**Product: battery-driven rail transfer cart, 10 t**

**Who needs it and why**
- Heavy fabrication shops move long machine bases, dies and weldments between bays. Cranes do not cross the bay walls; floor rails do.

**Loads and deck**
- Payload 10 t, resting on at least 0.4 m² anywhere on the deck. Its centre lies within 1.9 m lengthwise and 0.2 m sideways of the deck's middle.
- Flat deck 6,500 x 2,000 mm, level with the loading tables, 550 mm above the rail head.
- With doors shut, nothing stands more than 30 mm beyond the deck's edges.
- Empty mass at most 4.5 t, for the service crane.

**Track**
- 18 kg/m rails with a 40 mm head, sunk in a level floor, 1,435 mm between inside faces.
- Flangeway 40 mm wide and 25 mm deep. Everything but the wheels stays 20 mm above the rail head.
- End stops up to 200 mm high; they may carry a trigger for the cart.

**Running**
- 25 m/min, and 5 m/min or less for positioning.
- Stops within 0.6 m from full speed, wherever the load lies, and by itself before either end stop.
- 48 V with a 2.2 kW drive motor, shared with the plant's other vehicles. Five hours' ordinary work per charge.
- Charging without opening the electrics.

**Control and safety**
- Radio or wired pendant. An emergency stop at each corner, to ISO 13850. Light and sound warning.
- A dead cart can be pushed clear.

**Environment**
- Indoors: grinding dust, dropped tools, oily floors.

**Business**
- 50 carts a year.
- Factory cost target 30,000 US dollars.
- Processes and suppliers are open.

# The design

**What the load asks of wheels and frame**

The cart will weigh about 4 t, so 14 t rolls. With the load 1.9 m off centre, one axle takes 94 % of it. At 0.2 m sideways, one wheel takes 64 % of that: 98.1 kN x 0.944 x 0.636 + 9.8 kN of cart = 69 kN. I design each wheel for 70 kN.

The smallest footprint presses on the deck with 98.1 kN / 0.4 m² = 245 kPa. Dirt and oil matter more for stopping, where I count on a friction of only 0.10.

**Getting depth under a low deck**

A girder of constant depth that passes over the bearings has only about 200 mm under the deck. With two 9.53 mm webs and a 12.7 mm flange it would sag about 8 mm under the full load, beside tables the deck must meet. I therefore drop the girders between the axles. Each is a box with 418 mm webs, and it sags 1.4 mm. Bending stress at mid-span is about 40 MPa (62 kN x 4.28 m / 4, on the box with a strip of deck).

At the wheels the web becomes a cheek that steps up over the bearings. There 196 mm of depth remains. The worst section lies in the corner's curve, 0.145 m from the axle and 207 mm deep; there two cheeks alone carry 70 kN x 0.145 m at 74 MPa.

Channels 152 mm deep cross between the girders. Stringers split the 9.53 mm deck into strips of at most 331 mm: 0.245 x 331² / 12, over 9.53² / 6, gives 148 MPa. The most heavily loaded pieces are the two beams beside the battery, which have little deck welded to them. The full load on its smallest footprint over one of them gives about 200 MPa at the tray's bolt holes, counted with free ends. S235 yields at 235 MPa and would leave a thin margin: a factor of 1.18, where about 1.5 is usual under such a load. These two beams are therefore of S355, which gives 355 / 200 = 1.8 for a slightly dearer steel.

**Wheels true in a frame that is never milled**

Milling eight bearing seats on a 6.5 m weldment would give true wheels, but needs a very large mill for every cart. Instead the frame is welded from laser-cut plate and sawn sections, and accuracy comes afterwards. A jig stands on each axle's true line. The bent 19 mm seats are drilled and tapped from it, and a shim is milled to each gap: 10 mm nominal, 4 to 16 mm possible.

A through axle would need its bearings in line across that frame, and would come out only with both its wheels. Each wheel gets its own short shaft between two corner boxes instead, so a wheel set also comes out alone. The box is symmetrical about its diagonal, so one steel casting serves all eight places. It holds a 22214 spherical roller bearing, which tolerates the remaining misalignment. One bearing per wheel is located; the other floats.

The wheels are cast 42CrMo4, hardened and tempered, 350 mm on the tread. A tread across the whole rim would reach 35 mm past the rail head and might touch the level floor. The tread is therefore 38 mm wide, with a 2 mm bevel, and the rim beyond it is cut back by 10 mm. With the flange against the rail, the tread ends 2 mm inside the outer edge of the 40 mm head. With the flange 10 mm off the rail, only 28 mm of it bears: 70,000 N / (350 x 28) = 7.1 N/mm², still to be checked against the steel of wheel and rail. The single flange is 20 mm high, inside the 25 mm flangeway, with 5 mm of play to the rail.

**One motor for two wheels**

A motor at each driven wheel would avoid cross shafts, but doubles brakes, gearboxes and inverters. One bevel gearbox with two outputs costs less, and its motor lies lengthwise under the deck.

- Needed: 14,000 kg x 0.08 m/s² + 0.5 % rolling drag = 1.8 kN at the rail.
- Available: 14.5 N m x 64.76 x 0.94 = 883 N m, or 5.0 kN. The gearbox allows 1,550 N m at peak.
- Grip: with the load at the idle end, the driven axle still carries about 25 kN, which passes 2.5 kN at 0.10.

The gearbox hangs on two torque arms. These bolt to lugs reamed from the same jig as the wheels. On each side a cross shaft floats between two half gear couplings, which take up 4 mm of offset, so frame errors do not bend a shaft. Rigid hubs are turned from C45, keyed and pressed on cold, because heat would harm the rubber seals beside them.

**Stopping when the load sits on the wrong axle**

The 20 N m spring brake gives 1,295 N m at the axle, or 7.4 kN at the rail. With the load at the idle end the braked wheels slide first. At 0.10 friction, 2.5 kN plus 0.6 kN of drag on the idle axle stops 14 t in about 0.44 m, including 0.1 s of delay. Brakes on both axles would shorten this; the limit needs them only if friction falls below about 0.065.

For an ordinary stop the inverter slows at 0.18 m/s². That takes 0.042 + 0.417² / 0.36 = 0.52 m and stays within the grip.

A magnetic switch at each end sits 970 mm ahead of its axle. Allowing for the 195 mm flange radius and half the switch, it passes the magnet on the end stop about 750 mm before the wheel touches. About 230 mm remains.

**Battery and controls inside the outline**

Eight 6 V, 150 Ah gel blocks give 7.2 kWh. A side drawer would cut a girder web at its most stressed place, so the blocks hang in a folded tray at mid-length and lift out through two flush hatches.

The control box hangs at one end, 50 mm above the rail, under shallow end stringers. It is folded sheet with two sealed doors. The charge inlet and the brake's release handle sit behind a window in the edge beam, so neither job opens the box. A pull on the handle frees a dead cart.

Stop buttons are sunk into the edge beams and stand out 8.5 mm. All stops run in series through both channels of a bought safety relay, whichever control is selected.

**Cables**

Leads leave the box through nineteen glands. Those to the battery, the motor and the far end run in steel tubes under the cross beams. Lamps, stop buttons and limit switches have M12 plugs. The signal tube passes between the battery clamp, 4 mm away, and the bearing boxes' bolts, 8 mm away as drawn.

**Order of assembly and service**

1. Weld the girders, then the frame upside down on its deck.
2. Drill and ream from the axle jig, then paint.
3. Build the wheel sets and the gear motor on the bench.
4. Bolt them in with their milled shims, then drop in the cross shafts and fit their guards.
5. Hang the tray and the wired control box; pull the cables.
6. Turn the cart over, and load the battery from above.

**Check against the brief**

- Payload 10 t: to be tested; the girders' worst 74 MPa leaves a factor of 235 / 74 = 3.2 against yield, but the beams beside the battery, at about 200 MPa, need strain gauges on the first cart. Fatigue at welds and bolt holes, where S355 is no better, must be worked out for the real duty before release.
- Deck 6,500 x 2,000 mm at 550 mm: met as drawn; its flatness after welding is to be measured.
- Overhang 30 mm: met; lamps stand out 22 mm, stop buttons 8.5 mm.
- Mass 4.5 t: estimated at 4.0 t; to be weighed.
- Track: met by calculation; at the outer end of the wheels' 5 mm of play the treads end 40 - 38 = 2 mm inside the rail head's edge, and the rim beyond clears the floor by 10 mm. To be tested; the pressure on the tread is still to be checked.
- Flangeway and end stops: met; the flange takes at most 10 + 20 = 30 of the 40 mm width and 20 of the 25 mm depth, and the limit switches pass 34 mm above a 200 mm stop.
- 20 mm above the rail: met; the bearing boxes and seats clear it by 25 mm, or 22 mm with the welding 3 mm low.
- 25 m/min: met by calculation; the motor's rated 1,450 rpm would give only 24.6, so the inverter is set to 1,472 rpm: 1,472 / 64.76 x 3.14 x 0.35 m = 25.0. To be tested.
- Positioning speed: set to 4 m/min; to be tested.
- Stop within 0.6 m: 0.52 m calculated; to be tested on an oily rail.
- Stop before the end stops: about 230 mm left by calculation; to be tested.
- 48 V and 2.2 kW: met, with 8 x 6 V in series and a motor rated at 2.2 kW; whether the plant's other vehicles can share this IEC 100 motor is still to be asked.
- Five hours: 7.2 kWh, used to the customary 80 %, allows 7.2 x 0.8 / 5 = 1.15 kW on average. Steady loaded running takes about 0.3 kW at the rail; to be tested on real duty.
- Charging with doors shut, light and sound warning: met; the inlet lies outside the control box, and each corner has a lamp with a sounder.
- Radio or pendant: the receiver and the pendant's socket are built in; the hand-held units are still to be chosen.
- Pushing a dead cart: the brake releases by hand; the pushing force is to be tested.
- Dust, dropped tools and oil: to be tested; the hatches' slots and gaps open into the battery bay, and insulating covers for the battery's posts, not in the model yet, must be added.
- Emergency stops: one at each corner; conformity to ISO 13850 to be tested.
- 30,000 dollars: not costed. The unmilled frame, the single box casting and the single gear motor serve it. Breaking the open plate edges adds work that works against it.
- 50 carts a year: this takes 400 box castings and 200 wheels; no supplier has been settled.

The trade-offs I accept are shims milled for each cart, and a signal tube with as little as 2 mm to the bolts under the thinnest shim with the welding 3 mm out. Braking on one axle only stays open until the oily rail is tried: if the cart runs past 0.6 m there, the idle axle must get brakes too.

design.py (build123d, millimetres) builds the pieces and their assembly, and ends with product, the parts list, where each made piece names the folder of its shop programs. Its other words: bodies: what moves as one, the first standing still; joins: how the copies of a body hold; joints: a tree, each at 0 in the pose drawn; holds_by: the pair that keeps a setting, or hand, or load; stops: copies that meet at the end of a range; couples: gears, screws, belts and cables; rolls: how it runs on the floor; cables: drawn only; order: each copy with the way it comes from, and how far; show: about six seconds of the product at work; along: threaded on before the wire is fixed; carries: the load of its use; yearly: how many are made in a year; spec: the ratings, loads, sizes and flows of such a product; drives: what moves each axis; tools: tool points with their payload; unit: two parts of one bought reducer or screw. Part 1 of 4:

FILE: design.py
"""Battery rail transfer cart, 10 t: deck 6500 x 2000, gauge 1435, 25 m/min."""
import math

from build123d import *


# ---------------------------------------------------------------- sizes
# Stock plate and sheet
T1, T2, T3, T4, T5, T8, T10, T13, T19 = 1.52, 2.28, 3.04, 3.42, 4.76, 7.94, 9.53, 12.7, 19.05
EDGE_BREAK = 0.4  # x 45 degrees, on the cut edges that lie open to the hand. It is cut, but not drawn

# Track and wheels: 18 kg/m rail with a 40 head, sunk in the floor; z = 0 is the foot of the flanges
GAUGE, FLANGE_PLAY = 1435, 5
TREAD_D, WHEEL_W, FLANGE_W, FLANGE_H = 350, 100, 20, 20
RIM_BORE, WHEEL_WEB, HUB_D, HUB_W, WHEEL_DRAFT, WHEEL_FILLET = 290, 30, 140, 88, 3, 8
TREAD_ROOT, WHEEL_CHAMFER = 3.048, 3
TREAD_W, TREAD_BEVEL, TREAD_STEP = 40, 2, 10  # the tread ends in a bevel above the rail's outer edge; beyond it the rim is cut back to clear the floor
HOLD_D, HOLD_PCD, HOLD_HOLES = 8.5, 180, 4  # they hold the wheel on the mill
WHEELBASE = 4280
RAIL_Z = FLANGE_H
AXLE_X, AXLE_Z = WHEELBASE / 2, RAIL_Z + TREAD_D / 2
WHEEL_Y = GAUGE / 2 - FLANGE_PLAY - FLANGE_W + WHEEL_W / 2

# Frame
DECK_L, DECK_W, DECK_H = 6500, 2000, 550
DECK_Z = RAIL_Z + DECK_H
UNDER = DECK_Z - T10
END_FACE = DECK_L / 2 - 10
END_X = END_FACE - T8
EDGE_H, EDGE_FLANGE = 160, (50.8, 7.938)
EDGE_Z, EDGE_IN = DECK_Z - EDGE_H, DECK_W / 2 - T8
LUG_X, POCKET_W, POCKET_H, POCKET_R = 1775, 210, 100, 15
LUG_EYE_D, LUG_EYE_Y, LUG_EYE_Z = 45, 945, EDGE_Z + 55
WEB_OFFSET, GIRDER_W, GIRDER_Z = 100, 230, RAIL_Z + 110
WEB_Z = GIRDER_Z + T13
WEB_OUT, WEB_IN = WHEEL_Y + WEB_OFFSET + T10 / 2, WHEEL_Y - WEB_OFFSET - T10 / 2
GIRDER_ROOM = 2 * WEB_OFFSET - T10
KNEE_X, TOE_X, KNEE_L, SNIPE = 1745, 1915, 185, 20
TOE_WINDOW, TOE_STRIP = (45, 55), 15  # in each cheek, behind the lower bolts of the bearing box
BEAM_H, BEAM_W, BEAM_WALL, BEAM_PITCH = 152.4, 63.5, 7.938, 630  # cross beams
BEAM_X = [BEAM_PITCH * (k + 0.5) for k in range(5)]
BEAM_L, BEAM_Z = 2 * WEB_IN, UNDER - BEAM_H
BAY_X = BEAM_X[0] - BEAM_W  # the two beams beside the battery turn their backs to it, so that the hatches bear over their webs
WEB_X = [BAY_X + BEAM_WALL / 2, *(x - BEAM_WALL / 2 for x in BEAM_X[1:])]
STRINGERS, STRINGER_H, TIE_H, TIE_ARCH = (-300, 0, 300), 120, 150, 124
TIE_X = [AXLE_X - 80, *WEB_X[3:]]
END_STRINGER_H, HAND_HOLE, HAND_HOLE_X = 80, (180, 130), 2990
LID, LID_GAP, LID_R = (580, 585), 3, 15  # two flush hatches over the battery
LID_RIBS, LID_RIB_H, LID_SLOT, LID_SLOT_AT = (-250, 0, 250), 70, (40, 14), (205, 125)  # ribs, and slots for lifting hooks that vent the bay
END_Z, END_CORNER = DECK_Z - 253, (125, 53)
NOTCH_W, NOTCH_Z = 1030, DECK_Z - 92
ARCH_W, ARCH_TOP_W, ARCH_Z = 1000, 660, DECK_Z - 180
CONDUIT_D, CONDUIT_WALL, CONDUIT_END = 38.1, 1.5, 2500
CONDUIT_Z = BEAM_Z - CONDUIT_D / 2
CONDUIT_Y = 590  # inboard of the bearing boxes' bolts, which stand out of their seats under a thin shim
CONDUITS = {"signal": (-CONDUIT_Y, -CONDUIT_END), "battery": (CONDUIT_Y, 250), "motor": (230, 1490)}  # y, and x of the far end
REAR_CONDUIT_X, REAR_CONDUIT_L, CABLE_HOLE = BEAM_W / 2 - BEAM_X[4], 900, 40

# Bearing seats and corner boxes
SEAT_A, SEAT_W, SEAT_L, SEAT_R = 140, 92, 200, 40
EAR, FOOT_T, BOLT_AT, BOLT_PITCH = 150, 25, 125, 48
BOX_HOLE, BOX_WASHER, BOX_BOLT_L = 20, (17, 30, 3), 65  # M16, 2 each way for the jig's error; it fills the seat's thread under the thickest shim
BOLT_ROWS = [(SEAT_W - BOLT_PITCH) / 2, (SEAT_W + BOLT_PITCH) / 2]
# The frame is too large for the mill, so its seats are not faced. Once it is welded, a jig is set on the true line of each axle. The seats are drilled and
# tapped from the jig, wherever they have come to lie, so the bolts meet their holes under any shim; each shim is milled to its gap and taper
SHIM_T, SHIM_RANGE, SHIM_L = 10, 6, 240  # 4 to 16 thick: 3 each way for the welding, and 2.1 for a degree of bend
SEAT_IN = SEAT_A + SHIM_T
SEAT_Z, TOE_Z = AXLE_Z + SEAT_IN, AXLE_Z - EAR
RIB_W, RIB_H, TOP_RIBS, LEG_RIBS = 38, 50, (-80, 0, 80), (-75, 0)
BOX_AT = WEB_OFFSET - SEAT_W / 2  # from the wheel's middle plane, as all "_AT" along a wheel shaft
RING_D, RING_H, BOX_WEB, BOX_CORNER = 180, 61, 32, 45
SPOT_D, SPOT_DEPTH, TOOLING_D, TOOLING_HOLES = 34, 3, 8.5, [(68, 92), (-88, 88), (-92, -68)]
CAST_STOCK, CAST_DRAFT, CAST_FILLET, BOX_CORE_D = 4, 1, 5, 88
BEARING_D, BEARING_OD, BEARING_W, BEARING_AT = 70, 125, 31, 76  # spherical roller bearing 22214
SEAL_D, SEAL_OD, SEAL_W, SEAL_LIP, SEAL_LIP_D = 85, 110, 12, 4, 100  # shaft seal 85 x 110 x 12
COVER_D, COVER_T, COVER_H, COVER_BOSS_D, COVER_PCD = 176, 12, 19, 124, 150
GASKET_T, END_PLAY, SPIGOT_PLAY = 0.5, 0.3, 0.16
BEARING_FLOAT, LOCATING_RING = T2, (113, BEARING_OD - 0.4)  # a wheel's inner bearing floats so far each way; two rings locate the outer one
COVER_SCREWS, COVER_TURN, COVER_THREAD, COVER_DRILL = 6, -15, 21, 27
NIPPLE_TURN, NIPPLE_Z, NIPPLE_THREAD = -45, BEARING_AT - BOX_AT + BEARING_W / 2, 10
BEARING_END = BEARING_AT + BEARING_W
COVER_AT = BOX_AT + RING_H + GASKET_T
COVER_SPIGOT = COVER_AT - BEARING_END - BEARING_FLOAT - END_PLAY
BOX_SHOULDER = BEARING_AT - BOX_AT - BEARING_FLOAT

WHEEL_BORE, WHEEL_PRESS, BEARING_PRESS = 85, 0.09, 0.02
SHOULDER_D, SHOULDER_W, THREAD_PITCH, RELIEF_W, RELIEF_D = 94, 8, 2, 4, 66.8
SHAFT_END, DRIVE_END, DRIVE_D = 122, 172, 50
LOCK_NUT_D, LOCK_NUT_W = 92, 12
END_THREAD, END_DRILL = 26, 33
WHEEL_KEY, HUB_KEY, LONG_KEY = (22, 14, 70, 9), (14, 9, 56, 5.5), (14, 9, 90, 5.5)  # DIN 6885: width, height, length, depth
KEY_ROOM, KEY_PRESS = 0.4, 0.04  # P9 in the shaft

# Drive line: on each side a cross shaft floats between two half gear couplings; 1 degree at each mesh takes up 4 of offset
COUPLING_D, COUPLING_T, COUPLING_PCD, COUPLING_BOLTS = 152, 16, 122, 8  # AGMA 9008 flange, size 1.5
COUPLING_BOLT = (8, 9, 45, 14.5)  # DIN 609: thread, shank, length, threaded length
FITTED_D, HUB_HOLE = COUPLING_BOLT[1], 9.4
# No hub is heated, as each lies in or beside a rubber seal. All are oiled and pressed on cold in the wheel press, with the shaft's other end on the anvil,
# so no bearing takes the force; a puller grips behind the flange. The shortest takes 65 kN, and holds 1600 N m without its key
SHAFT_PRESS = 0.04  # H7/s6
PRESS_LEAD, LIP_LEAD = (0.8, 3), (1.5, 6)  # tapers of about 15 degrees, deep and long: a shaft's end into its hub, a hub's barrel into the seal's lip
HUB_SEAT_R = (DRIVE_D + SHAFT_PRESS) / 2
OUTPUT_Y, OUTPUT_L, HUB_GRIP = 125, 100, DRIVE_END - BEARING_END
HUB_KEY_AT, END_WASHER, RECESS_D, RECESS = 33, (60, 8), 64, 17
COUPLING_L, GEARBOX_HUB_L = (grip + 1 + RECESS for grip in (HUB_GRIP, OUTPUT_L))
COUPLING_Y = (OUTPUT_Y + GEARBOX_HUB_L, WHEEL_Y - BEARING_END - COUPLING_L)
CROSS_L, CROSS_D, CROSS_Y = 290, 60, sum(COUPLING_Y) / 2
CROSS_GAP = (COUPLING_Y[1] - COUPLING_Y[0] - CROSS_L) / 2
GEAR_HUB_D, GEAR_HUB_L, GEAR_SLEEVE_D, GEAR_SLEEVE_L, GEAR_D, GEAR_TEETH, GEAR_AT = 70, 100, 100, 62, 90, 30, (24, 40)
GUARD, GUARD_L, GUARD_Y, GUARD_TAB, GUARD_SCREWS, GUARD_SCREW_Z = 92, 460, 375, 126, 80, BEAM_Z + 24

# Helical-bevel gearbox, sizes from the axle
STAGES = ((60, 13, 3), (50, 14, 2.5), (55, 14, 2))  # wheel, pinion, module; from the axle to the motor
RATIOS = [wheel / pinion for wheel, pinion, _ in STAGES]
PITCH_R = [(wheel * module / 2, pinion * module / 2) for wheel, pinion, module in STAGES]
LAY_Z = sum(PITCH_R[2])
LAY_X = -math.sqrt(sum(PITCH_R[0]) ** 2 - LAY_Z ** 2)
CASE_BACK, CASE_NOSE, CASE_TOP, CASE_W, CASE_WALL, CASE_FACE = -270, 112, 150, 180, 10, 100
OUTPUT_D, MESH_GAP, RUN = 70, 0.2, 0.04
MOTOR_FACE = -350
# IEC 100 B5: flange 250, spigot 180, four M12 on 215, shaft 28 x 60
MOTOR_FLANGE, MOTOR_FLANGE_T, MOTOR_SPIGOT, MOTOR_PCD, MOTOR_SHAFT = 250, 14, 180, 215, (28, 60)
MOTOR_D, MOTOR_L, STATOR_D, ROTOR_D, CORE, FIN_D = 168, 270, 155, 98, (100, 200), 188
TERMINAL_BOX = (145, 110, 110, 150)  # top above the axis, width, length, middle along the axis
MOTOR_GLAND, MOTOR_GLANDS = (18, 20), [(TERMINAL_BOX[0] - 22, 20 * k) for k in range(-2, 3)]
BRAKE_D, BRAKE_DISC_D, BRAKE_PCD, SPRING_PCD = 150, 116, 134, 62
DISC_AT, PLATE_AT, MAGNET_AT, ENCODER_AT, FAN_AT, COWL_END = 270.15, 280.3, 289.6, 332, 372, 412
RELEASE_AT, RELEASE_ARM, RELEASE_SWING, ABUTMENT_AT = 305, 150, 10, 220  # the brake's hand release
RELEASE_PULL = round(RELEASE_ARM * math.sin(math.radians(RELEASE_SWING)))
ARM_PCD, ARM_HALF, ARM_BORE, ARM_EYES, ARM_RISE, ARM_EDGE = 140, 90, 100, (170, 310), 155, 35
ARM_Y = CASE_FACE + T13 / 2
# Each arm is dowelled to the gearbox, and held to its lug by two fitted bolts. The lugs are drilled and reamed after welding, from the jig that lines up the
# driven wheels, so the output lies within 1 of their axis; 8 kN a bolt at peak torque is 35 MPa of shear
ARM_DOWEL, DOWEL_PRESS, DOWEL_DEPTH = (10, 24), 0.02, 14  # ISO 2338, pressed into the gearbox
# One dowel locates the arm in a reamed hole; the other clocks it in a slot along their line, which takes 1 each way in their distance.
# The four M12 then hold 1600 N m by friction, twice an arm's half of the peak torque
DOWEL_FIT, DOWEL_SLOT = 10.02, 12
LUG_BOLT, LUG_WASHER = (16, 17, 65, 27), (17.5, 30, 8)  # DIN 609; a DIN 7989 washer keeps the nut off the shank
LUG_SHIM_T, LUG_SHIM_RANGE = 8, 3  # the unit goes up between the lugs with 8 to spare on each side, and a shim, 5 to 11 thick, is milled to each gap
LUG_IN = CASE_FACE + T13 + LUG_SHIM_T
MOTOR_NM, MOTOR_RPM, GEAR_EFFICIENCY, GEARBOX_PEAK = 14.5, 1472, 0.94, 1550  # rated at 1450 rpm; the inverter's top speed is set to 1472, for 25 m/min

# Battery
BLOCK, POST, POST_H, PAD, PAD_GAP = (180, 260, 247), (45, 90), 8, (140, 40, 10), 7
TRAY_W, TRAY_L = 2 * (BLOCK[0] + PAD_GAP + T4), 2 * (2 * BLOCK[1] + PAD_GAP + T4)
TRAY_SPAN, TRAY_LIP, TRAY_R, TRAY_Z = 620, 60, 5, GIRDER_Z + 5
TRAY_BOLT_X, TRAY_BOLTS = BEAM_X[0] - 34, (-450, -150, 150, 450)
CLAMP, CLAMP_L, ROD_Y, ROD_L = (50.8, 25.4, 3), 1134, 552, 225
BLOCK_Z = TRAY_Z + T4
BLOCK_TOP = BLOCK_Z + BLOCK[2]
# On the back of a beam, under the far hatch: length, height, depth; then y, z; then the pitch of the screws
FUSE, FUSE_AT, FUSE_SCREWS = (110, 34, 34), (150, 450), 128
PLUG, PLUG_AT, PLUG_SCREWS = (66.5, 55.5, 25.4), (350, 450), 28.6  # one half of a mated SB175 pair
FUSE_HOLES = [(FUSE_AT[0] + s * FUSE_SCREWS / 2, FUSE_AT[1]) for s in (-1, 1)]
PLUG_HOLES = [(PLUG_AT[0], PLUG_AT[1] + s * PLUG_SCREWS / 2) for s in (-1, 1)]

# Control box
CAB_W, CAB_H, CAB_D, CAB_LIP, SHEET_R = 900, 400, 300, 25, 1.52
HANGER, HANGER_W, HANGER_WALL, HANGER_Y, HANGER_SCREWS = 38.1, 63.5, 6.35, 412, (-150, 100)
CAB_BACK, CAB_Z = BEAM_X[4] + HANGER, RAIL_Z + 50 + CAB_H / 2
CAB_FRONT, HANGER_Z = CAB_BACK + CAB_D, CAB_Z - CAB_H / 2 + 10
HATCH, HATCH_X, HATCH_SCREWS, HATCH_LAP = (160, 340), 112, (136, 316), 24
DOOR_W, DOOR_T, DOOR_SWING, DOOR_OPEN = CAB_W / 2 - 1.5, 18, 100, {-1: 90, 1: 68}
HINGE_OUT, HINGE_R, HINGE_L, HINGE_PITCH, LEAF_T = 5.5, 5, 80, 280, 4
HINGE_POST, HINGE_POST_WALL, DOOR_RAIL = 25.4, 2, 12.7  # they carry the hinges' stops into top and bottom
DOOR_SEAL, SEAL_WALL, SEAL_IN = (15, 18.5), 2.5, 5  # a hollow D of sponge, squeezed 2.8: about 0.06 N a mm, or 55 N at the lock
SIDE_GASKET, SIDE_GAP = 2, 1.4  # foam, squeezed 30 %
RAIL_IN = T2 + DOOR_RAIL
SEAL_ROOM, SIDE_LIP = 3, 35  # beside the rail the seal has room to bulge, and lies wholly on the side's lip
DOOR_SEAL_L, SILL_SEAL_L = CAB_H - 2 * (SEAL_IN + DOOR_SEAL[0]), DOOR_W - RAIL_IN - SEAL_ROOM - SEAL_IN
LAP, LAP_W, LAP_L, LATCH_PLAY = 20, 43, CAB_H - 2 * CAB_LIP - 4, 0.5  # the strip on the panel door that the lock door shuts on
PANEL_HOLE, LEGEND_T = 22.3, 1.5  # IEC 60947-5-1 panel hole
# On the doors: from the hinge edge, and above the middle
SELECTORS, RUN_LAMP, BUTTONS = [(65, 50), (215, 50)], (140, 50), [(65, -35), (140, -35)]
METER, METER_HOLE, PENDANT = (315, 55), (68, 30), (258, -30)
STATION_D, STATION_THREAD, STATION_BITE = 32, 24, 8  # the ten-pole plugs and sockets of pendant and radio, M24 x 1
PENDANT_RIM, RADIO_SOCKET_L = 12, 45
LOCK, EARTH = (DOOR_W - 35, 0), (50, -140)
CATCHES, CATCH_L = [(DOOR_W - 60, s * (CAB_H / 2 - 42)) for s in (-1, 1)], 34
CAM_L, CAM_W, CAM_T, CAM_SQUARE = 55, 25, T5, 8
RAMP = (8, 3.6)  # the lead-in of cam and catches, higher than the seals' squeeze
GLAND_Z, GLANDS = 388, [40 * k for k in range(-9, 10)]
# Mounting plate and what it carries: y, z, width, height, depth
PLATE_W, PLATE_H, PLATE_Z, PLATE_SCREWS, STANDOFF_H = 770, 270, 233, (744, 244), 12
PLATE_X = CAB_BACK + STANDOFF_H + T5
UNITS = {"Breaker": (338, 240, 80, 130, 70), "Charge fuse": (262, 200, 26, 90, 50), "Control fuse": (220, 200, 26, 90, 50), "Contactor": (165, 200, 56, 110, 56),
         "Inverter": (10, 205, 200, 160, 70), "Converter": (-150, 200, 76, 130, 42), "Receiver": (-280, 155, 120, 56, 42),
         "Safety relay": (320, 128, 84, 22, 100)}
STUDS = {"Breaker": [(-22.5, 45), (22.5, 45), (-22.5, -45), (22.5, -45)], "Charge fuse": [(0, 32), (0, -32)], "Control fuse": [(0, 32), (0, -32)],
         "Contactor": [(0, 35), (0, -35), (-15, -14)], "Inverter": [(75, -55), (75, 0), (-10, 58), (32, 58), (74, 58), (-70, 20), (-70, -20)],
         "Converter": [(20, 48), (20, -48), (-20, 0)], "Receiver": [(28, 0), (-46, 0)], "Safety relay": [(-26, 0), (0, 0), (26, 0)]}
TAB, TAB_T, STUD_H = 9, 3, 8
STRIP_Y, STRIP_Z, STRIP_L, STRIP_D = -45, 332, 660, 36
BOARD, BOARD_AT, BOARD_HOLES, BOARD_STANDOFF = (140, 90, 1.6), (-280, 258), [(x, y) for x in (-65, 0, 65) for y in (-40, 40)], 12
PLUG_H = 7
BOARD_PLUGS = {"supply": (52, -36), "commands": (19, -36), "inverter": (-19, -36), "limits": (-48, -36),
               "alarms": (-46, 36), "door": (-19, 36), "safety": (15, 36), "contactor": (46, 36)}

# Outside fittings
STOP_X, STOP_Z = DECK_L / 2 - 188, DECK_Z - 80
CUP, CUP_R, CUP_D, CUP_WALL, CUP_DEPTH, CUP_SCREWS = (125, 120), 24, 88.9, 3.2, 26, 90
LAMP, LAMP_Y, LAMP_Z, LAMP_SCREWS, LAMP_HOLE = (230, 96, 32), 770, DECK_Z - 95, (210, 74), 16
LENS_RIBS, LENS_PITCH = 6, 11
SWITCH, SWITCH_X, SWITCH_Y, SWITCH_Z, SWITCH_SCREWS = (50, 56, 30), 3110, 725, RAIL_Z + 262, 30
SWITCH_LEAD, LEAD_PLUG, PLUG_NECK, PLUG_BITE = 15, (15, 40), 10, 8  # M12 x 1 plugs to IEC 61076-2-101
# On the far side: the aerial, and behind a window in the edge beam a plate with the charge socket and the brake's release handle.
# Their leads pass through the girder, so nothing hangs in the limit magnet's lane under the overhang
SERVICE_WINDOW, SERVICE_W, SERVICE_X, SERVICE_Y, SERVICE_Z = (240, 100), 280, 2600, EDGE_IN - EDGE_FLANGE[0], STOP_Z
INLET_AT, INLET_HOLE, INLET_SCREWS, INLET_BACK, HANDLE_AT, HANDLE_BACK = 60, 56, 64, 72, -65, 70
SERVICE_LEADS = [SERVICE_X + x for x in (INLET_AT, HANDLE_AT)]
AERIAL_X, AERIAL_BASE, AERIAL_L = 2980, (30, 24), 165
# Ties hold the release cable to the motor conduit, above the turning coupling; a clip under each hanger's upper nut carries the front leads
SIGNAL_D, SHEATH_D, SHEATH_TURN, STRAP, STRAP_HEAD = 6, 6, -45, (7.6, 1.8), (8, 11, 13)
SHEATH_AT, STRAP_X = (CONDUIT_D + SHEATH_D) / 2, (2040, 2230, 2420)
CLIP_BORE, CLIP_D, CLIP_W, CLIP_T, CLIP_HOLE, CLIP_REACH = 15, 21, 20, 2, 8.4, 25  # DIN 3016

CORNERS = [(1, -1), (1, 1), (-1, -1), (-1, 1)]  # end, side; the first two wheels are driven
BOTH = (-1, 1)
SERVICE_CORNER = (1, 1)
PLAIN_CORNERS = [corner for corner in CORNERS if corner != SERVICE_CORNER]


# ---------------------------------------------------------------- sketches
def outline(points, plane=Plane.XY):
    """A polygon; a third number rounds that corner."""
    with BuildSketch(plane) as sketch:
        Polygon(*[p[:2] for p in points], align=None)
        for p in points:
            if len(p) == 3:
                fillet(sketch.vertices().sort_by_distance((p[0], p[1], 0))[0], p[2])
    return sketch.sketch


def mirrored(half):
    """The points of a right half, and back along the left one."""
    return half + [(-p[0], *p[1:]) for p in reversed(half)]


def chamfered(points):
    """A turned section (radius, z); a third number chamfers that corner."""
    out = []
    for k, p in enumerate(points):
        if len(p) == 2:
            out.append(p)
            continue
        for q in (points[k - 1], points[(k + 1) % len(points)]):
            share = p[2] / math.dist(p[:2], q[:2])
            out.append((p[0] + (q[0] - p[0]) * share, p[1] + (q[1] - p[1]) * share))
    return out


def section(points):
    return outline(chamfered(points), Plane.XZ)


def folded(points, t, r, plane):
    """Sheet of thickness t to the left of a square-cornered line, bent with the inner radius r."""
    line = [Vector(*p) for p in points]
    lefts = [Vector(0, 0, 1).cross(b - a).normalized() for a, b in zip(line, line[1:])]
    near, far = [], []
    for k, p in enumerate(line):
        sides = lefts[max(k - 1, 0):k + 1]
        q = p + sum(sides, Vector()) * t
        radii = [(), ()] if len(sides) == 1 else [(r + t,), (r,)] if sides[0].cross(sides[1]).Z > 0 else [(r,), (r + t,)]
        near.append((p.X, p.Y, *radii[0]))
        far.append((q.X, q.Y, *radii[1]))
    return outline(near + far[::-1], plane)


def channel(w, h, wall):
    return outline(mirrored([(w / 2, 0), (w / 2, h), (w / 2 - wall, h), (w / 2 - wall, wall)]), Plane.YZ)


def circles(d, points, plane=Plane.XY):
    with BuildSketch(plane) as sketch:
        with Locations(*points):
            Circle(d / 2)
    return sketch.sketch


def ring_of(pcd, count, turn=0):
    return [(pcd / 2 * math.cos(a), pcd / 2 * math.sin(a)) for a in (math.radians(turn + 360 * k / count) for k in range(count))]


def four(dx, dy, x=0, y=0):
    return [(x + i * dx / 2, y + j * dy / 2) for i in BOTH for j in BOTH]


def tapped(d, pitch, thread, drill):
    """Half the section of a blind tapped hole, going down from z = 0."""
    core = (d - pitch) / 2
    return [(0, 0), (d / 2, 0), (d / 2, -thread), (core, -thread), (core, -drill), (0, -drill - core / math.tan(math.radians(59)))]


def key_seat(key, radius, z):
    """The floor of a shaft's keyway, on its +x side."""
    with BuildSketch(Plane.YZ.offset(radius - key[3])) as sketch:
        with Locations((0, z)):
            SlotOverall(key[2], key[0] - KEY_PRESS, rotation=90)
    return sketch.sketch


def key_top(key, radius):
    return radius - key[3] + key[1] + KEY_ROOM


def keyway(key, radius):
    """A hub's keyway, on its +x side."""
    top = key_top(key, radius)
    return outline([(0, -key[0] / 2), (top, -key[0] / 2), (top, key[0] / 2), (0, key[0] / 2)])


def at(origin, x_dir, z_dir):
    return Plane(origin, x_dir, z_dir).location


def facing(origin, z_dir):
    return Plane(origin, z_dir=z_dir).location


# ---------------------------------------------------------------- frame
def make_deck_plate():
    with BuildPart() as plate:
        with BuildSketch():
            Rectangle(DECK_L / 2, DECK_W)
            with Locations((-DECK_L / 4, 0)):
                RectangleRounded(LID[0] + 2 * LID_GAP, 2 * LID[1] + 3 * LID_GAP, LID_R + LID_GAP, mode=Mode.SUBTRACT)
        extrude(amount=T10)
    return plate.part


def make_deck_hatch():
    """It lies flush in the deck by its weight, on the two beams beside the battery."""
    with BuildPart() as lid:
        with BuildSketch():
            RectangleRounded(*LID, LID_R)
            with Locations(*[(s * LID_SLOT_AT[0], s * LID_SLOT_AT[1]) for s in BOTH]):
                SlotOverall(*LID_SLOT, rotation=90, mode=Mode.SUBTRACT)
        extrude(amount=T10)
    return lid.part


def make_hatch_rib():
    half = BAY_X - LID_GAP
    with BuildPart() as rib:
        extrude(outline(chamfered(mirrored([(half, -LID_RIB_H, SNIPE), (half, 0)]))), T13)
    return rib.part


def make_girder_web():
    with BuildPart() as web:
        with BuildSketch():
            Rectangle(2 * KNEE_X, UNDER - WEB_Z, align=(Align.CENTER, Align.MIN))
        extrude(amount=T10)
    return web.part


def make_bottom_flange():
    with BuildPart() as flange:
        with BuildSketch():
            Rectangle(2 * KNEE_X, GIRDER_W)
        extrude(amount=T13)
    return flange.part


def make_wheel_cheek():
    """The girder's web from the knee over the wheel to the end plate, about the axle."""
    knee, end, top, back = KNEE_X - AXLE_X, END_X - AXLE_X, UNDER - AXLE_Z, SEAT_IN + T19
    jamb, sill, head = -back - TOE_WINDOW[0], TOE_STRIP - EAR, TOE_STRIP + TOE_WINDOW[1] - EAR
    window = [(-back, sill), (jamb, sill, 10), (jamb, head, 10), (-back, head)]
    with BuildPart() as cheek:
        extrude(outline([(knee, WEB_Z - AXLE_Z), (TOE_X - AXLE_X, -EAR), (-back, -EAR), *window, (-back, back, SEAT_R + T19 - 1),
                         (SEAT_L + 1, back), (SEAT_L + 1, SEAT_IN + T13), (end, SEAT_IN + T13), (end, top), (knee, top)]), T10)
        extrude(circles(CABLE_HOLE, [(STOP_X - AXLE_X, STOP_Z - AXLE_Z)]), T10, mode=Mode.SUBTRACT)
    return cheek.part


def make_service_cheek():
    """Behind the service plate, with ways for the charge lead and the release cable."""
    with BuildPart() as cheek:
        add(make_wheel_cheek())
        extrude(circles(CABLE_HOLE, [(x - AXLE_X, SERVICE_Z - AXLE_Z) for x in SERVICE_LEADS]), T10, mode=Mode.SUBTRACT)
    return cheek.part


def make_diaphragm():
    half, high = GIRDER_ROOM / 2, UNDER - WEB_Z
    with BuildPart() as plate:
        extrude(outline(chamfered(mirrored([(half, 0, SNIPE), (half, high, SNIPE)]))), T8)
    return plate.part


def make_cheek_tie():
    """It arches over the wheel and stands on both seats, which take the flange's side thrust."""
    half, foot = GIRDER_ROOM / 2, SEAT_Z + T19 - UNDER
    with BuildPart() as plate:
        extrude(outline(chamfered(mirrored([(TIE_ARCH / 2, -TIE_H, 10), (TIE_ARCH / 2, foot), (half, foot, 8), (half, 0, SNIPE)]))), T13)
    return plate.part


def make_knee_plate():
    with BuildPart() as plate:
        with BuildSketch():
            Rectangle(KNEE_L, GIRDER_ROOM)
        extrude(amount=T13)
    return plate.part


def make_bearing_seat():
    """The bent plate that a corner box bears on, about the axle."""
    with BuildPart() as seat:
        extrude(folded([(-SEAT_IN, -EAR), (-SEAT_IN, SEAT_IN), (SEAT_L, SEAT_IN)], T19, SEAT_R, Plane.XY), SEAT_W)
        with Locations(*BOLT_PLACES):
            Cylinder(16 / 2, 2 * (FOOT_T + SHIM_T + T19 + 1), mode=Mode.SUBTRACT)  # M16
    return seat.part


def make_seat_shim():
    with BuildPart() as shim:
        extrude(outline([(EAR - SHIM_L, 0), (EAR, 0), (EAR, SEAT_W), (EAR - SHIM_L, SEAT_W)]), SHIM_T)
        extrude(circles(BOX_HOLE, [(BOLT_AT, row) for row in BOLT_ROWS]), SHIM_T, mode=Mode.SUBTRACT)
    return shim.part


def make_seat_rib():
    with BuildPart() as rib:
        extrude(outline([(0, 0), (RIB_W, 0), (RIB_W, 10), (10, RIB_H), (0, RIB_H)]), T8)
    return rib.part


def make_overhang_flange():
    with BuildPart() as flange:
        with BuildSketch():
            Rectangle(END_X - AXLE_X - SEAT_L, 2 * WEB_OFFSET + SEAT_W, align=(Align.MAX, Align.CENTER))
            with Locations((HAND_HOLE_X - END_X, 0)):  # a hand reaches the lamp's and the stop button's leads
                RectangleRounded(*HAND_HOLE, 40, mode=Mode.SUBTRACT)
        extrude(amount=T13)
    return flange.part


def make_cross_beam():
    with BuildPart() as beam:
        extrude(channel(BEAM_H, BEAM_W, BEAM_WALL), BEAM_L / 2, both=True)
    return beam.part


def make_tray_beam():
    with BuildPart() as beam:
        add(make_cross_beam())
        extrude(circles(13.5, [(y, TRAY_BOLT_X - BAY_X) for y in TRAY_BOLTS], Plane.XZ), BEAM_H, mode=Mode.SUBTRACT)
    return beam.part


FUSE_BEAM_HOLES = [(y, z - BEAM_Z - BEAM_H / 2) for y, z in FUSE_HOLES + PLUG_HOLES]


def make_fuse_beam():
    with BuildPart() as beam:
        add(make_tray_beam())
        extrude(circles(6, FUSE_BEAM_HOLES), BEAM_WALL, mode=Mode.SUBTRACT)  # M6
    return beam.part


GUARD_HOLES = [(y, GUARD_SCREW_Z - BEAM_Z - BEAM_H / 2) for y in (s * GUARD_Y + k * GUARD_SCREWS / 2 for s in BOTH for k in BOTH)]


def make_drive_beam():
    with BuildPart() as beam:
        add(make_cross_beam())
        extrude(circles(8, GUARD_HOLES), BEAM_WALL, mode=Mode.SUBTRACT)  # M8
    return beam.part


def stringer(start, span):
    """A rib under the deck, notched to reach into the channel of the cross beam whose back is so far away."""
    web, toe = span - BEAM_WALL, span - BEAM_W - 1
    with BuildPart() as rib:
        extrude(outline([*start, (web, -STRINGER_H), (web, -BEAM_WALL - 1), (toe, -BEAM_WALL - 1), (toe, 0)]), T13)
    return rib.part


def make_deck_stringer():
    return stringer([(0, 0), (0, -STRINGER_H)], BEAM_PITCH)


def make_middle_stringer():
    return stringer([(BEAM_W + 1, 0), (BEAM_W + 1, -BEAM_WALL - 1), (BEAM_WALL, -BEAM_WALL - 1), (BEAM_WALL, -STRINGER_H)], BEAM_X[1] - BAY_X)


def make_end_stringer():
    """From the last cross beam to the end plate, shallow enough to pass over the control box."""
    with BuildPart() as rib:
        with BuildSketch():
            Rectangle(END_X - BEAM_X[4], END_STRINGER_H, align=(Align.MIN, Align.MAX))
        extrude(amount=T19)
    return rib.part


def make_outrigger():
    wide, high = EDGE_IN - WEB_OUT, UNDER - EDGE_Z - EDGE_FLANGE[1]
    with BuildPart() as plate:
        extrude(outline(chamfered([(0, -high), (wide, -high, SNIPE / 2), (wide, 0, SNIPE / 2), (0, 0, SNIPE / 2)])), T10)
    return plate.part


def make_lifting_lug():
    """It stands across the pocket, and runs down the girder as a gusset."""
    out, step, foot = DECK_W / 2 - WEB_OUT, POCKET_H - 0.5, GIRDER_Z - EDGE_Z
    with BuildPart() as lug:
        extrude(outline([(0, foot), (8, foot), (out, 0), (out, step), (out - T8, step),
                         (out - T8, UNDER - EDGE_Z), (0, UNDER - EDGE_Z)]), T19)
        extrude(circles(LUG_EYE_D, [(LUG_EYE_Y - WEB_OUT, LUG_EYE_Z - EDGE_Z)]), T19, mode=Mode.SUBTRACT)
    return lug.part


def make_middle_edge_plate():
    pocket = LUG_X - POCKET_W / 2
    with BuildPart() as plate:
        extrude(outline(mirrored([(pocket, 0), (pocket, POCKET_H, POCKET_R), (LUG_X, POCKET_H), (LUG_X, UNDER - EDGE_Z)])), T8)
    return plate.part


def make_end_edge_plate():
    long, high, stop = END_X - LUG_X, UNDER - EDGE_Z, (STOP_X - LUG_X, STOP_Z - EDGE_Z)
    with BuildPart() as plate:
        extrude(outline([(0, POCKET_H), (POCKET_W / 2, POCKET_H, POCKET_R), (POCKET_W / 2, 0), (long, 0), (long, high), (0, high)]), T8)
        extrude(circles(CUP_D + 11, [stop]), T8, mode=Mode.SUBTRACT)
        extrude(circles(8, four(CUP_SCREWS, CUP_SCREWS, *stop)), T8, mode=Mode.SUBTRACT)  # M8
    return plate.part


def make_service_edge_plate():
    with BuildPart() as plate:
        add(make_end_edge_plate())
        with BuildSketch():
            with Locations((SERVICE_X - LUG_X, SERVICE_Z - EDGE_Z)):
                RectangleRounded(*SERVICE_WINDOW, POCKET_R)
        extrude(amount=T8, mode=Mode.SUBTRACT)
    return plate.part


MIDDLE_FLANGE_L, END_FLANGE_L = 2 * LUG_X - POCKET_W, END_X - LUG_X - POCKET_W / 2


def edge_flange(length):
    with BuildPart() as bar:
        with BuildSketch(Plane.YZ):
            Rectangle(*EDGE_FLANGE)
        extrude(amount=length / 2, both=True)
    return bar.part


def make_middle_edge_flange():
    return edge_flange(MIDDLE_FLANGE_L)


def make_end_edge_flange():
    return edge_flange(END_FLANGE_L)


def end_plate(notch):
    half = DECK_W / 2
    with BuildPart() as plate:
        extrude(outline(mirrored(notch + [(half - END_CORNER[0], 0), (half, END_CORNER[1]), (half, UNDER - END_Z)])), T8)
        for side in BOTH:
            extrude(circles(LAMP_HOLE, [(side * LAMP_Y, LAMP_Z - END_Z)]), T8, mode=Mode.SUBTRACT)
            extrude(circles(5, four(*LAMP_SCREWS, side * LAMP_Y, LAMP_Z - END_Z)), T8, mode=Mode.SUBTRACT)  # M5
    return plate.part


def make_control_end_plate():
    return end_plate([(NOTCH_W / 2, NOTCH_Z - END_Z, 10), (NOTCH_W / 2, 0)])


def make_idle_end_plate():
    return end_plate([(ARCH_TOP_W / 2, ARCH_Z - END_Z, 40), (ARCH_W / 2, 0)])


def make_box_hanger():
    with BuildPart() as hanger:
        with BuildSketch():
            Rectangle(HANGER, HANGER_W)
            Rectangle(HANGER - 2 * HANGER_WALL, HANGER_W - 2 * HANGER_WALL, mode=Mode.SUBTRACT)
        extrude(amount=UNDER - HANGER_Z)
        extrude(circles(9, [(0, CAB_Z + z - HANGER_Z) for z in HANGER_SCREWS], Plane.YZ), HANGER, both=True, mode=Mode.SUBTRACT)
    return hanger.part


LUG_HOLES = [(x + AXLE_X - BEAM_X[3], AXLE_Z + ARM_RISE - UNDER) for x in ARM_EYES]


def make_torque_lug():
    """A stringer between the last two cross beams, with a drop that a torque arm is bolted to; from the deck over the drive beam's back."""
    (first, eye), (last, _) = LUG_HOLES
    drop = [(first - ARM_EDGE, eye - ARM_EDGE, 20), (last + ARM_EDGE, eye - ARM_EDGE, 20), (last + 3 * ARM_EDGE, -STRINGER_H, 40)]
    with BuildPart() as lug:
        add(stringer([(0, 0), (0, SNIPE - BEAM_H), *drop], BEAM_PITCH))
        extrude(circles(LUG_BOLT[1], LUG_HOLES), T13, mode=Mode.SUBTRACT)
    return lug.part


def make_service_plate():
    """It stands between the deck and the edge beam's flange, and stiffens the beam at its window."""
    with BuildPart() as plate:
        extrude(outline(mirrored([(SERVICE_W / 2, EDGE_Z - SERVICE_Z), (SERVICE_W / 2, UNDER - SERVICE_Z)])), T8)
        extrude(circles(INLET_HOLE, [(INLET_AT, 0)]), T8, mode=Mode.SUBTRACT)
        extrude(circles(5, four(INLET_SCREWS, INLET_SCREWS, INLET_AT)), T8, mode=Mode.SUBTRACT)  # M5
        extrude(circles(PANEL_HOLE, [(HANDLE_AT, 0)]), T8, mode=Mode.SUBTRACT)
    return plate.part


def make_switch_bracket():
    with BuildPart() as plate:
        extrude(outline(mirrored([(SWITCH[0] / 2, -SWITCH[1] / 2 + 8, 5), (SWITCH[0] / 2, SEAT_Z - SWITCH_Z)])), T5)
        extrude(circles(5, [(s * SWITCH_SCREWS / 2, 0) for s in BOTH]), T5, mode=Mode.SUBTRACT)  # M5
    return plate.part


def conduit(length):
    with BuildPart() as tube:
        with BuildSketch(Plane.YZ):
            Circle(CONDUIT_D / 2)
            Circle(CONDUIT_D / 2 - CONDUIT_WALL, mode=Mode.SUBTRACT)
        extrude(amount=length)
    return tube.part


def make_signal_conduit():
    return conduit(CONDUIT_END - CONDUITS["signal"][1])


def make_battery_conduit():
    return conduit(CONDUIT_END - CONDUITS["battery"][1])


def make_motor_conduit():
    return conduit(CONDUIT_END - CONDUITS["motor"][1])


def make_rear_conduit():
    return conduit(REAR_CONDUIT_L)


# ---------------------------------------------------------------- wheel sets
def wheel_dish(side):
    """The cast hollow between hub and rim on one face of the wheel, from the hub outward."""
    hub, rim, floor = HUB_D / 2, RIM_BORE / 2, WHEEL_WEB / 2
    lean = lambda z: (WHEEL_W / 2 - z) * math.tan(math.radians(WHEEL_DRAFT))
    return [(hub + lean(HUB_W / 2), side * HUB_W / 2), (hub + lean(floor), side * floor, WHEEL_FILLET),
            (rim - lean(floor), side * floor, WHEEL_FILLET), (rim, side * WHEEL_W / 2)]


def make_wheel():
    """Single flange on the -z side; cast, and milled, as the lathe swings only 280."""
    bore, hub, tread, face, c = WHEEL_BORE / 2, HUB_W / 2, TREAD_D / 2, WHEEL_W / 2, WHEEL_CHAMFER
    tip, flank = tread + FLANGE_H, FLANGE_W - face
    edge, low = flank + TREAD_W, tread - TREAD_STEP
    rim = [(low - c, face), (low, face - c), (low, edge, TREAD_ROOT), (tread - TREAD_BEVEL, edge), (tread, edge - TREAD_BEVEL), (tread, flank, TREAD_ROOT), (tip - c, flank), (tip, flank - c), (tip, c - face), (tip - c, -face)]
    with BuildPart() as wheel:
        revolve(outline([(bore, hub - 1), (bore + 1, hub), *wheel_dish(1), *rim, *wheel_dish(-1)[::-1], (bore + 1, -hub), (bore, 1 - hub)], Plane.XZ), Axis.Z)
        extrude(keyway(WHEEL_KEY, bore), WHEEL_W, both=True, mode=Mode.SUBTRACT)
        extrude(circles(HOLD_D, ring_of(HOLD_PCD, HOLD_HOLES, 45)), WHEEL_WEB, both=True, mode=Mode.SUBTRACT)
    return wheel.part


JOURNAL_R, RELIEF_AT = (BEARING_D + BEARING_PRESS) / 2, BEARING_END - RELIEF_W / 2


def nut_end(side):
    """A shaft's end with its M70 x 2 thread and relief, from the journal outward."""
    r = BEARING_D / 2
    return [(JOURNAL_R, side * RELIEF_AT), (RELIEF_D / 2, side * RELIEF_AT), (RELIEF_D / 2, side * (RELIEF_AT + RELIEF_W)),
            (r, side * (RELIEF_AT + RELIEF_W)), (r, side * SHAFT_END, 1.5), (0, side * SHAFT_END)]


def hub_end(side, end):
    """A shaft's end that a hub is pressed on, from the seat outward."""
    return [(HUB_SEAT_R, side * (end - PRESS_LEAD[1])), (HUB_SEAT_R - PRESS_LEAD[0], side * end), (0, side * end)]


SHAFT_MIDDLE = [(JOURNAL_R, -BEARING_AT), (SEAL_D / 2, -BEARING_AT, 1.5), (SEAL_D / 2, -HUB_W / 2 - SHOULDER_W),
                (SHOULDER_D / 2, -HUB_W / 2 - SHOULDER_W, 1), (SHOULDER_D / 2, -HUB_W / 2, 0.5), ((WHEEL_BORE + WHEEL_PRESS) / 2, -HUB_W / 2),
                ((WHEEL_BORE + WHEEL_PRESS) / 2, HUB_W / 2 - 2, 1.5), (JOURNAL_R, HUB_W / 2 - 2)]
IDLE_SHAFT = nut_end(-1)[::-1] + SHAFT_MIDDLE + nut_end(1)
DRIVE_SHAFT = hub_end(-1, DRIVE_END)[::-1] + [(HUB_SEAT_R, -RELIEF_AT), (JOURNAL_R, -RELIEF_AT, 1)] + SHAFT_MIDDLE + nut_end(1)


def make_idle_shaft():
    with BuildPart() as shaft:
        revolve(section(IDLE_SHAFT), Axis.Z)
        extrude(key_seat(WHEEL_KEY, WHEEL_BORE / 2, 0), WHEEL_KEY[1], mode=Mode.SUBTRACT)
    return shaft.part


def make_drive_shaft():
    with BuildPart() as shaft:
        revolve(section(DRIVE_SHAFT), Axis.Z)
        extrude(key_seat(WHEEL_KEY, WHEEL_BORE / 2, 0), WHEEL_KEY[1], mode=Mode.SUBTRACT)
        extrude(key_seat(HUB_KEY, DRIVE_D / 2, -BEARING_END - HUB_KEY_AT), HUB_KEY[1], mode=Mode.SUBTRACT)
        revolve(section([(r, -DRIVE_END - z) for r, z in tapped(12, 1.75, END_THREAD, END_DRILL)]), Axis.Z, mode=Mode.SUBTRACT)
    return shaft.part


SLEEVE_L = BEARING_AT - HUB_W / 2
SLEEVE = [((BEARING_D + 0.1) / 2, 0, 1), (SHOULDER_D / 2, 0, 0.5), (SHOULDER_D / 2, SHOULDER_W, 1), (SEAL_D / 2, SHOULDER_W),
          (SEAL_D / 2, SLEEVE_L, 1.5), ((BEARING_D + 0.1) / 2, SLEEVE_L, 0.5)]


def make_spacer_sleeve():
    with BuildPart() as sleeve:
        revolve(section(SLEEVE), Axis.Z)
    return sleeve.part


# The box's feet lie toward +y and -x; it is the same about their diagonal, so one casting serves all eight places.
BOLT_PLACES = [facing((BOLT_AT, SEAT_A - FOOT_T, z), (0, -1, 0)) for z in BOLT_ROWS] + [facing((FOOT_T - SEAT_A, -BOLT_AT, z), (1, 0, 0)) for z in BOLT_ROWS]
NIPPLE_PLACE = Rot(0, 0, NIPPLE_TURN) * facing((RING_D / 2, 0, NIPPLE_Z), (1, 0, 0))
BOX_BORE = [(SEAL_LIP_D / 2, 0), (SEAL_LIP_D / 2, SEAL_LIP), (SEAL_OD / 2, SEAL_LIP), (SEAL_OD / 2, BOX_SHOULDER - 1), (SEAL_OD / 2 + 1, BOX_SHOULDER),
            (BEARING_OD / 2, BOX_SHOULDER), (BEARING_OD / 2, RING_H - 1), (BEARING_OD / 2 + 1, RING_H)]


def box_casting():
    """The corner box as cast, with draft and machining stock."""
    out, inner, ring = SEAT_A + CAST_STOCK + 1, SEAT_A - FOOT_T - SPOT_DEPTH, RING_D / 2
    with BuildPart() as casting:
        extrude(outline([(-out, -EAR), (-inner, -EAR), (-inner, inner, BOX_CORNER - FOOT_T), (EAR, inner), (EAR, out), (-out, out, BOX_CORNER + CAST_STOCK)]), SEAT_W, taper=CAST_DRAFT)
        web = ring - 4
        extrude(outline([(-SEAT_A, -web), (0, -web), (web, 0), (web, SEAT_A), (-SEAT_A, SEAT_A, BOX_CORNER)]), BOX_WEB, taper=CAST_DRAFT)
        extrude(circles(RING_D + 1, [(0, 0)]), RING_H + CAST_STOCK, taper=CAST_DRAFT)
        floor = [f for f in casting.faces().filter_by(Plane.XY) if abs(f.center().Z - BOX_WEB) < 0.01][0]
        roots = [e for e in floor.edges() if web - 1.5 > e.center().X or e.center().Y > ring + 10 if e.center().Y > 1.5 - web or e.center().X < -ring - 10]
        uprights = [casting.edges().sort_by_distance((x, y, BOX_WEB / 2))[0] for x, y in ((web, inner), (-inner, -web))]
        fillet(roots + uprights, CAST_FILLET)
        revolve(section([(0, 0), (BOX_CORE_D / 2, 0), (BOX_CORE_D / 2 + 3, SEAT_W), (0, SEAT_W)]), Axis.Z, mode=Mode.SUBTRACT)
    return casting.part


def make_bearing_box():
    with BuildPart() as box:
        add(box_casting())
        extrude(outline([(-SEAT_A, -EAR - 1), (EAR + 1, -EAR - 1), (EAR + 1, SEAT_A), (-SEAT_A, SEAT_A, BOX_CORNER)]), SEAT_W, mode=Mode.INTERSECT)
        extrude(circles(RING_D + 4, [(0, 0)], Plane.XY.offset(RING_H)), SEAT_W, mode=Mode.SUBTRACT)
        extrude(circles(TOOLING_D, TOOLING_HOLES), SEAT_W, mode=Mode.SUBTRACT)  # they hold the box on the mill
        with Locations(*BOLT_PLACES):
            Cylinder(SPOT_D / 2, 2 * SPOT_DEPTH, align=(Align.CENTER, Align.CENTER, Align.MIN), mode=Mode.SUBTRACT)
        revolve(section([(0, 0), *BOX_BORE, (0, RING_H)]), Axis.Z, mode=Mode.SUBTRACT)
        with Locations(*BOLT_PLACES):
            Cylinder(BOX_HOLE / 2, 2 * FOOT_T + 2, mode=Mode.SUBTRACT)
        hole = revolve(section(tapped(10, 1.5, COVER_THREAD, COVER_DRILL)), Axis.Z, mode=Mode.PRIVATE)
        with Locations(*[(x, y, RING_H) for x, y in ring_of(COVER_PCD, COVER_SCREWS, COVER_TURN)]):
            add(hole, mode=Mode.SUBTRACT)
        with Locations(NIPPLE_PLACE):  # M10 x 1, through to the bearing's groove
            Cylinder(10 / 2, 2 * NIPPLE_THREAD, mode=Mode.SUBTRACT)
            Cylinder(9 / 2, RING_D - BEARING_OD + 4, mode=Mode.SUBTRACT)
    return box.part


COVER_OUTSIDE = [(SEAL_OD / 2, -COVER_SPIGOT, 1), ((BEARING_OD - SPIGOT_PLAY) / 2, -COVER_SPIGOT, 1), ((BEARING_OD - SPIGOT_PLAY) / 2, 0), (COVER_D / 2, 0, 0.5),
                 (COVER_D / 2, COVER_T, 2), (COVER_BOSS_D / 2, COVER_T), (COVER_BOSS_D / 2, COVER_H, 3)]

BLIND_COVER = COVER_OUTSIDE + [(0, COVER_H), (0, COVER_T), (SEAL_OD / 2, COVER_T)]
SEAL_COVER = COVER_OUTSIDE + [(SEAL_D / 2 + 2, COVER_H, 0.5), (SEAL_D / 2 + 2, COVER_T), (SEAL_OD / 2, COVER_T)]


def cover(profile):
    with BuildPart() as lid:
        revolve(section(profile), Axis.Z)
        extrude(circles(11, ring_of(COVER_PCD, COVER_SCREWS, COVER_TURN)), COVER_T, mode=Mode.SUBTRACT)
    return lid.part


def make_blind_cover():
    return cover(BLIND_COVER)


def make_seal_cover():
    return cover(SEAL_COVER)


def make_locating_ring():
    return ring(*LOCATING_RING, 0, BEARING_FLOAT)


def make_cover_gasket():
    with BuildPart() as gasket:
        with BuildSketch():
            Circle(COVER_D / 2)
            Circle(BEARING_OD / 2 + 0.5, mode=Mode.SUBTRACT)
            with PolarLocations(COVER_PCD / 2, COVER_SCREWS, COVER_TURN):
                Circle(11 / 2, mode=Mode.SUBTRACT)
        extrude(amount=GASKET_T)
    return gasket.part


# ---------------------------------------------------------------- drive line
def rigid_half(bore, length):
    """The section of a coupling's rigid half. The end screw lies sunk in it, so that the cross shaft drops in between flat faces."""
    back, floor = length - COUPLING_T, length - RECESS
    return [(bore / 2, 0, 1), (SEAL_D / 2 - LIP_LEAD[0], 0), (SEAL_D / 2, LIP_LEAD[1]), (SEAL_D / 2, back), (COUPLING_D / 2, back, 1),
            (COUPLING_D / 2, length, 1), (RECESS_D / 2, length, 0.5), (RECESS_D / 2, floor), (bore / 2, floor, 0.5)]


COUPLING_HUB, GEARBOX_HUB = rigid_half(DRIVE_D, COUPLING_L), rigid_half(DRIVE_D - SHAFT_PRESS, GEARBOX_HUB_L)
COUPLING_HOLES = ring_of(COUPLING_PCD, COUPLING_BOLTS, 180 / COUPLING_BOLTS)
END_WASHER_RING = [(13 / 2, 0, 0.5), (END_WASHER[0] / 2, 0, 0.5), (END_WASHER[0] / 2, END_WASHER[1], 0.5), (13 / 2, END_WASHER[1], 0.5)]


def flanged_hub(profile, length):
    with BuildPart() as hub:
        revolve(section(profile), Axis.Z)
        extrude(keyway(HUB_KEY, DRIVE_D / 2), length, mode=Mode.SUBTRACT)
        extrude(circles(HUB_HOLE, COUPLING_HOLES), length, mode=Mode.SUBTRACT)
    return hub.part


def make_coupling_hub():
    return flanged_hub(COUPLING_HUB, COUPLING_L)


def make_gearbox_hub():
    return flanged_hub(GEARBOX_HUB, GEARBOX_HUB_L)


def make_end_washer():
    with BuildPart() as washer:
        revolve(section(END_WASHER_RING), Axis.Z)
    return washer.part


def cross_end(side):
    """A cross shaft's end, from its shoulder outward."""
    shoulder = side * (CROSS_L / 2 - GEAR_HUB_L)
    return [(CROSS_D / 2, shoulder, 1), (HUB_SEAT_R, shoulder), *hub_end(side, CROSS_L / 2)]


CROSS_SHAFT, CROSS_KEYS = cross_end(-1)[::-1] + cross_end(1), [s * (CROSS_L - GEAR_HUB_L) / 2 for s in BOTH]


def make_cross_shaft():
    with BuildPart() as shaft:
        revolve(section(CROSS_SHAFT), Axis.Z)
        for z in CROSS_KEYS:
            extrude(key_seat(LONG_KEY, DRIVE_D / 2, z), LONG_KEY[1], mode=Mode.SUBTRACT)
    return shaft.part


def make_gear_hub():
    """Bought: the hub of a coupling's flexible half, z from the flange's face. Its teeth are crowned involutes"""
    end = CROSS_GAP + GEAR_HUB_L
    with BuildPart() as hub:
        add(splined(GEAR_D, *GEAR_AT, GEAR_TEETH))
        extrude(circles(DRIVE_D, [(0, 0)]), end, mode=Mode.SUBTRACT)
        revolve(section([(DRIVE_D / 2, CROSS_GAP, 1), (GEAR_HUB_D / 2, CROSS_GAP, 1), (GEAR_HUB_D / 2, end, 1), (DRIVE_D / 2, end, 1)]), Axis.Z)
        extrude(keyway(LONG_KEY, DRIVE_D / 2), end, mode=Mode.SUBTRACT)
    return hub.part


def make_gear_sleeve():
    """Bought: the toothed sleeve, with its seal and the gap disc that lets the shaft float 3 each way."""
    disc, seal, r = CROSS_GAP - 3, GEAR_HUB_D / 2 + RUN, GEAR_SLEEVE_D / 2
    with BuildPart() as sleeve:
        revolve(section([(0, 0), (COUPLING_D / 2, 0, 1), (COUPLING_D / 2, COUPLING_T, 1), (r, COUPLING_T), (r, GEAR_SLEEVE_L, 3),
                         (seal, GEAR_SLEEVE_L), (seal, disc), (0, disc)]), Axis.Z)
        add(splined(GEAR_D + 2 * RUN, disc, GEAR_SLEEVE_L - 10, GEAR_TEETH), mode=Mode.SUBTRACT)
        extrude(circles(FITTED_D, COUPLING_HOLES), COUPLING_T, mode=Mode.SUBTRACT)
    return sleeve.part


def make_coupling_guard():
    """A trough round a cross shaft and its couplings, hung by two screws from the back of the drive beam."""
    web, step, top = BEAM_X[3] - AXLE_X, BEAM_Z - 15 - AXLE_Z, GUARD_SCREW_Z + 16 - AXLE_Z
    with BuildPart() as guard:
        extrude(folded([(-GUARD, COUPLING_D / 2), (-GUARD, -GUARD), (GUARD, -GUARD), (GUARD, GUARD)], T3, T3, Plane.XZ), GUARD_L / 2, both=True)
        extrude(folded([(GUARD, GUARD - 1), (GUARD, step), (web + T3, step), (web + T3, top)], T3, T3, Plane.XZ), GUARD_TAB / 2, both=True)
        extrude(circles(9, [(s * GUARD_SCREWS / 2, GUARD_SCREW_Z - AXLE_Z) for s in BOTH], Plane.YZ), GUARD, mode=Mode.SUBTRACT)
    return guard.part


ARM_HOLES, DOWEL_HOLES, ARM_TOOLING = [(x, ARM_RISE) for x in ARM_EYES], ring_of(ARM_PCD, 2), ring_of(ARM_PCD, 2, 90)


def arm_blank():
    half, end, top = ARM_HALF, ARM_EYES[1] + ARM_EDGE, ARM_RISE + ARM_EDGE
    with BuildPart() as arm:
        extrude(outline([(-half, -half, 40), (half, -half, 60), (end, ARM_RISE - ARM_EDGE, 20), (end, top, 20), (half, top, 60), (-half, half, 60)]), T13)
        extrude(circles(ARM_BORE, [(0, 0)]), T13, mode=Mode.SUBTRACT)
        extrude(circles(13, ring_of(ARM_PCD, 4, 45)), T13, mode=Mode.SUBTRACT)
    return arm.part


def make_torque_arm():
    """One on each face of the gearbox: they carry it and its torque, and leave the couplings free of side load."""
    with BuildPart() as arm:
        add(arm_blank())
        extrude(circles(TOOLING_D, ARM_TOOLING), T13, mode=Mode.SUBTRACT)  # they hold the arm on the mill
        extrude(circles(LUG_BOLT[1], ARM_HOLES), T13, mode=Mode.SUBTRACT)
        extrude(circles(DOWEL_FIT, DOWEL_HOLES[:1]), T13, mode=Mode.SUBTRACT)
        with BuildSketch():
            with Locations(DOWEL_HOLES[1]):
                SlotOverall(DOWEL_SLOT, DOWEL_FIT)
        extrude(amount=T13, mode=Mode.SUBTRACT)
    return arm.part


def make_lug_shim():
    with BuildPart() as shim:
        with BuildSketch():
            with Locations((sum(ARM_EYES) / 2, ARM_RISE)):
                RectangleRounded(ARM_EYES[1] - ARM_EYES[0] + 2 * ARM_EDGE, 2 * ARM_EDGE, 20)
            with Locations(*ARM_HOLES):
                Circle(LUG_WASHER[0] / 2, mode=Mode.SUBTRACT)
        extrude(amount=LUG_SHIM_T)
    return shim.part


# ---------------------------------------------------------------- battery tray
def make_battery_tray():
    w, l, ear, high, bend = TRAY_W / 2, TRAY_L / 2, CLAMP_L / 2, BEAM_Z - TRAY_Z, TRAY_R + T4
    with BuildPart() as tray:
        extrude(folded([(-TRAY_SPAN / 2, high - T4), (-w, high - T4), (-w, 0), (w, 0), (w, high - T4), (TRAY_SPAN / 2, high - T4)], T4, TRAY_R, Plane.XZ), l - bend, both=True)
        extrude(folded([(-ear, TRAY_LIP), (-l, TRAY_LIP), (-l, 0), (l, 0), (l, TRAY_LIP), (ear, TRAY_LIP)], T4, TRAY_R, Plane.YZ), w - bend, both=True)
        extrude(circles(14, [(s * TRAY_BOLT_X, y) for s in BOTH for y in TRAY_BOLTS]), high, mode=Mode.SUBTRACT)
        extrude(circles(11, [(0, s * ROD_Y) for s in BOTH]), high, mode=Mode.SUBTRACT)
    return tray.part


def make_battery_pad():
    with BuildPart() as pad:
        with BuildSketch():
            Rectangle(*PAD[:2])
        extrude(amount=PAD[2])
    return pad.part


def make_battery_clamp():
    with BuildPart() as bar:
        extrude(channel(*CLAMP), CLAMP_L / 2, both=True)
        extrude(circles(11, [(s * ROD_Y, 0) for s in BOTH]), CLAMP[2], mode=Mode.SUBTRACT)
    return bar.part


# ---------------------------------------------------------------- control box
SHEET_BEND = SHEET_R + T1


def make_box_shell():
    """Back, top and bottom with their front lips; z points to the doors."""
    h = CAB_H / 2
    with BuildPart() as shell:
        extrude(folded([(CAB_LIP - h, CAB_D), (-h, CAB_D), (-h, 0), (h, 0), (h, CAB_D), (h - CAB_LIP, CAB_D)], T1, SHEET_R, Plane.YZ), CAB_W / 2, both=True)
        extrude(circles(16.3, [(y, GLAND_Z - CAB_Z) for y in GLANDS]), T1, mode=Mode.SUBTRACT)
        extrude(circles(9, [(s * HANGER_Y, z) for s in BOTH for z in HANGER_SCREWS]), T1, mode=Mode.SUBTRACT)
        extrude(circles(8.7, four(*PLATE_SCREWS, 0, PLATE_Z - CAB_Z)), T1, mode=Mode.SUBTRACT)  # clinch standoffs M6
    return shell.part
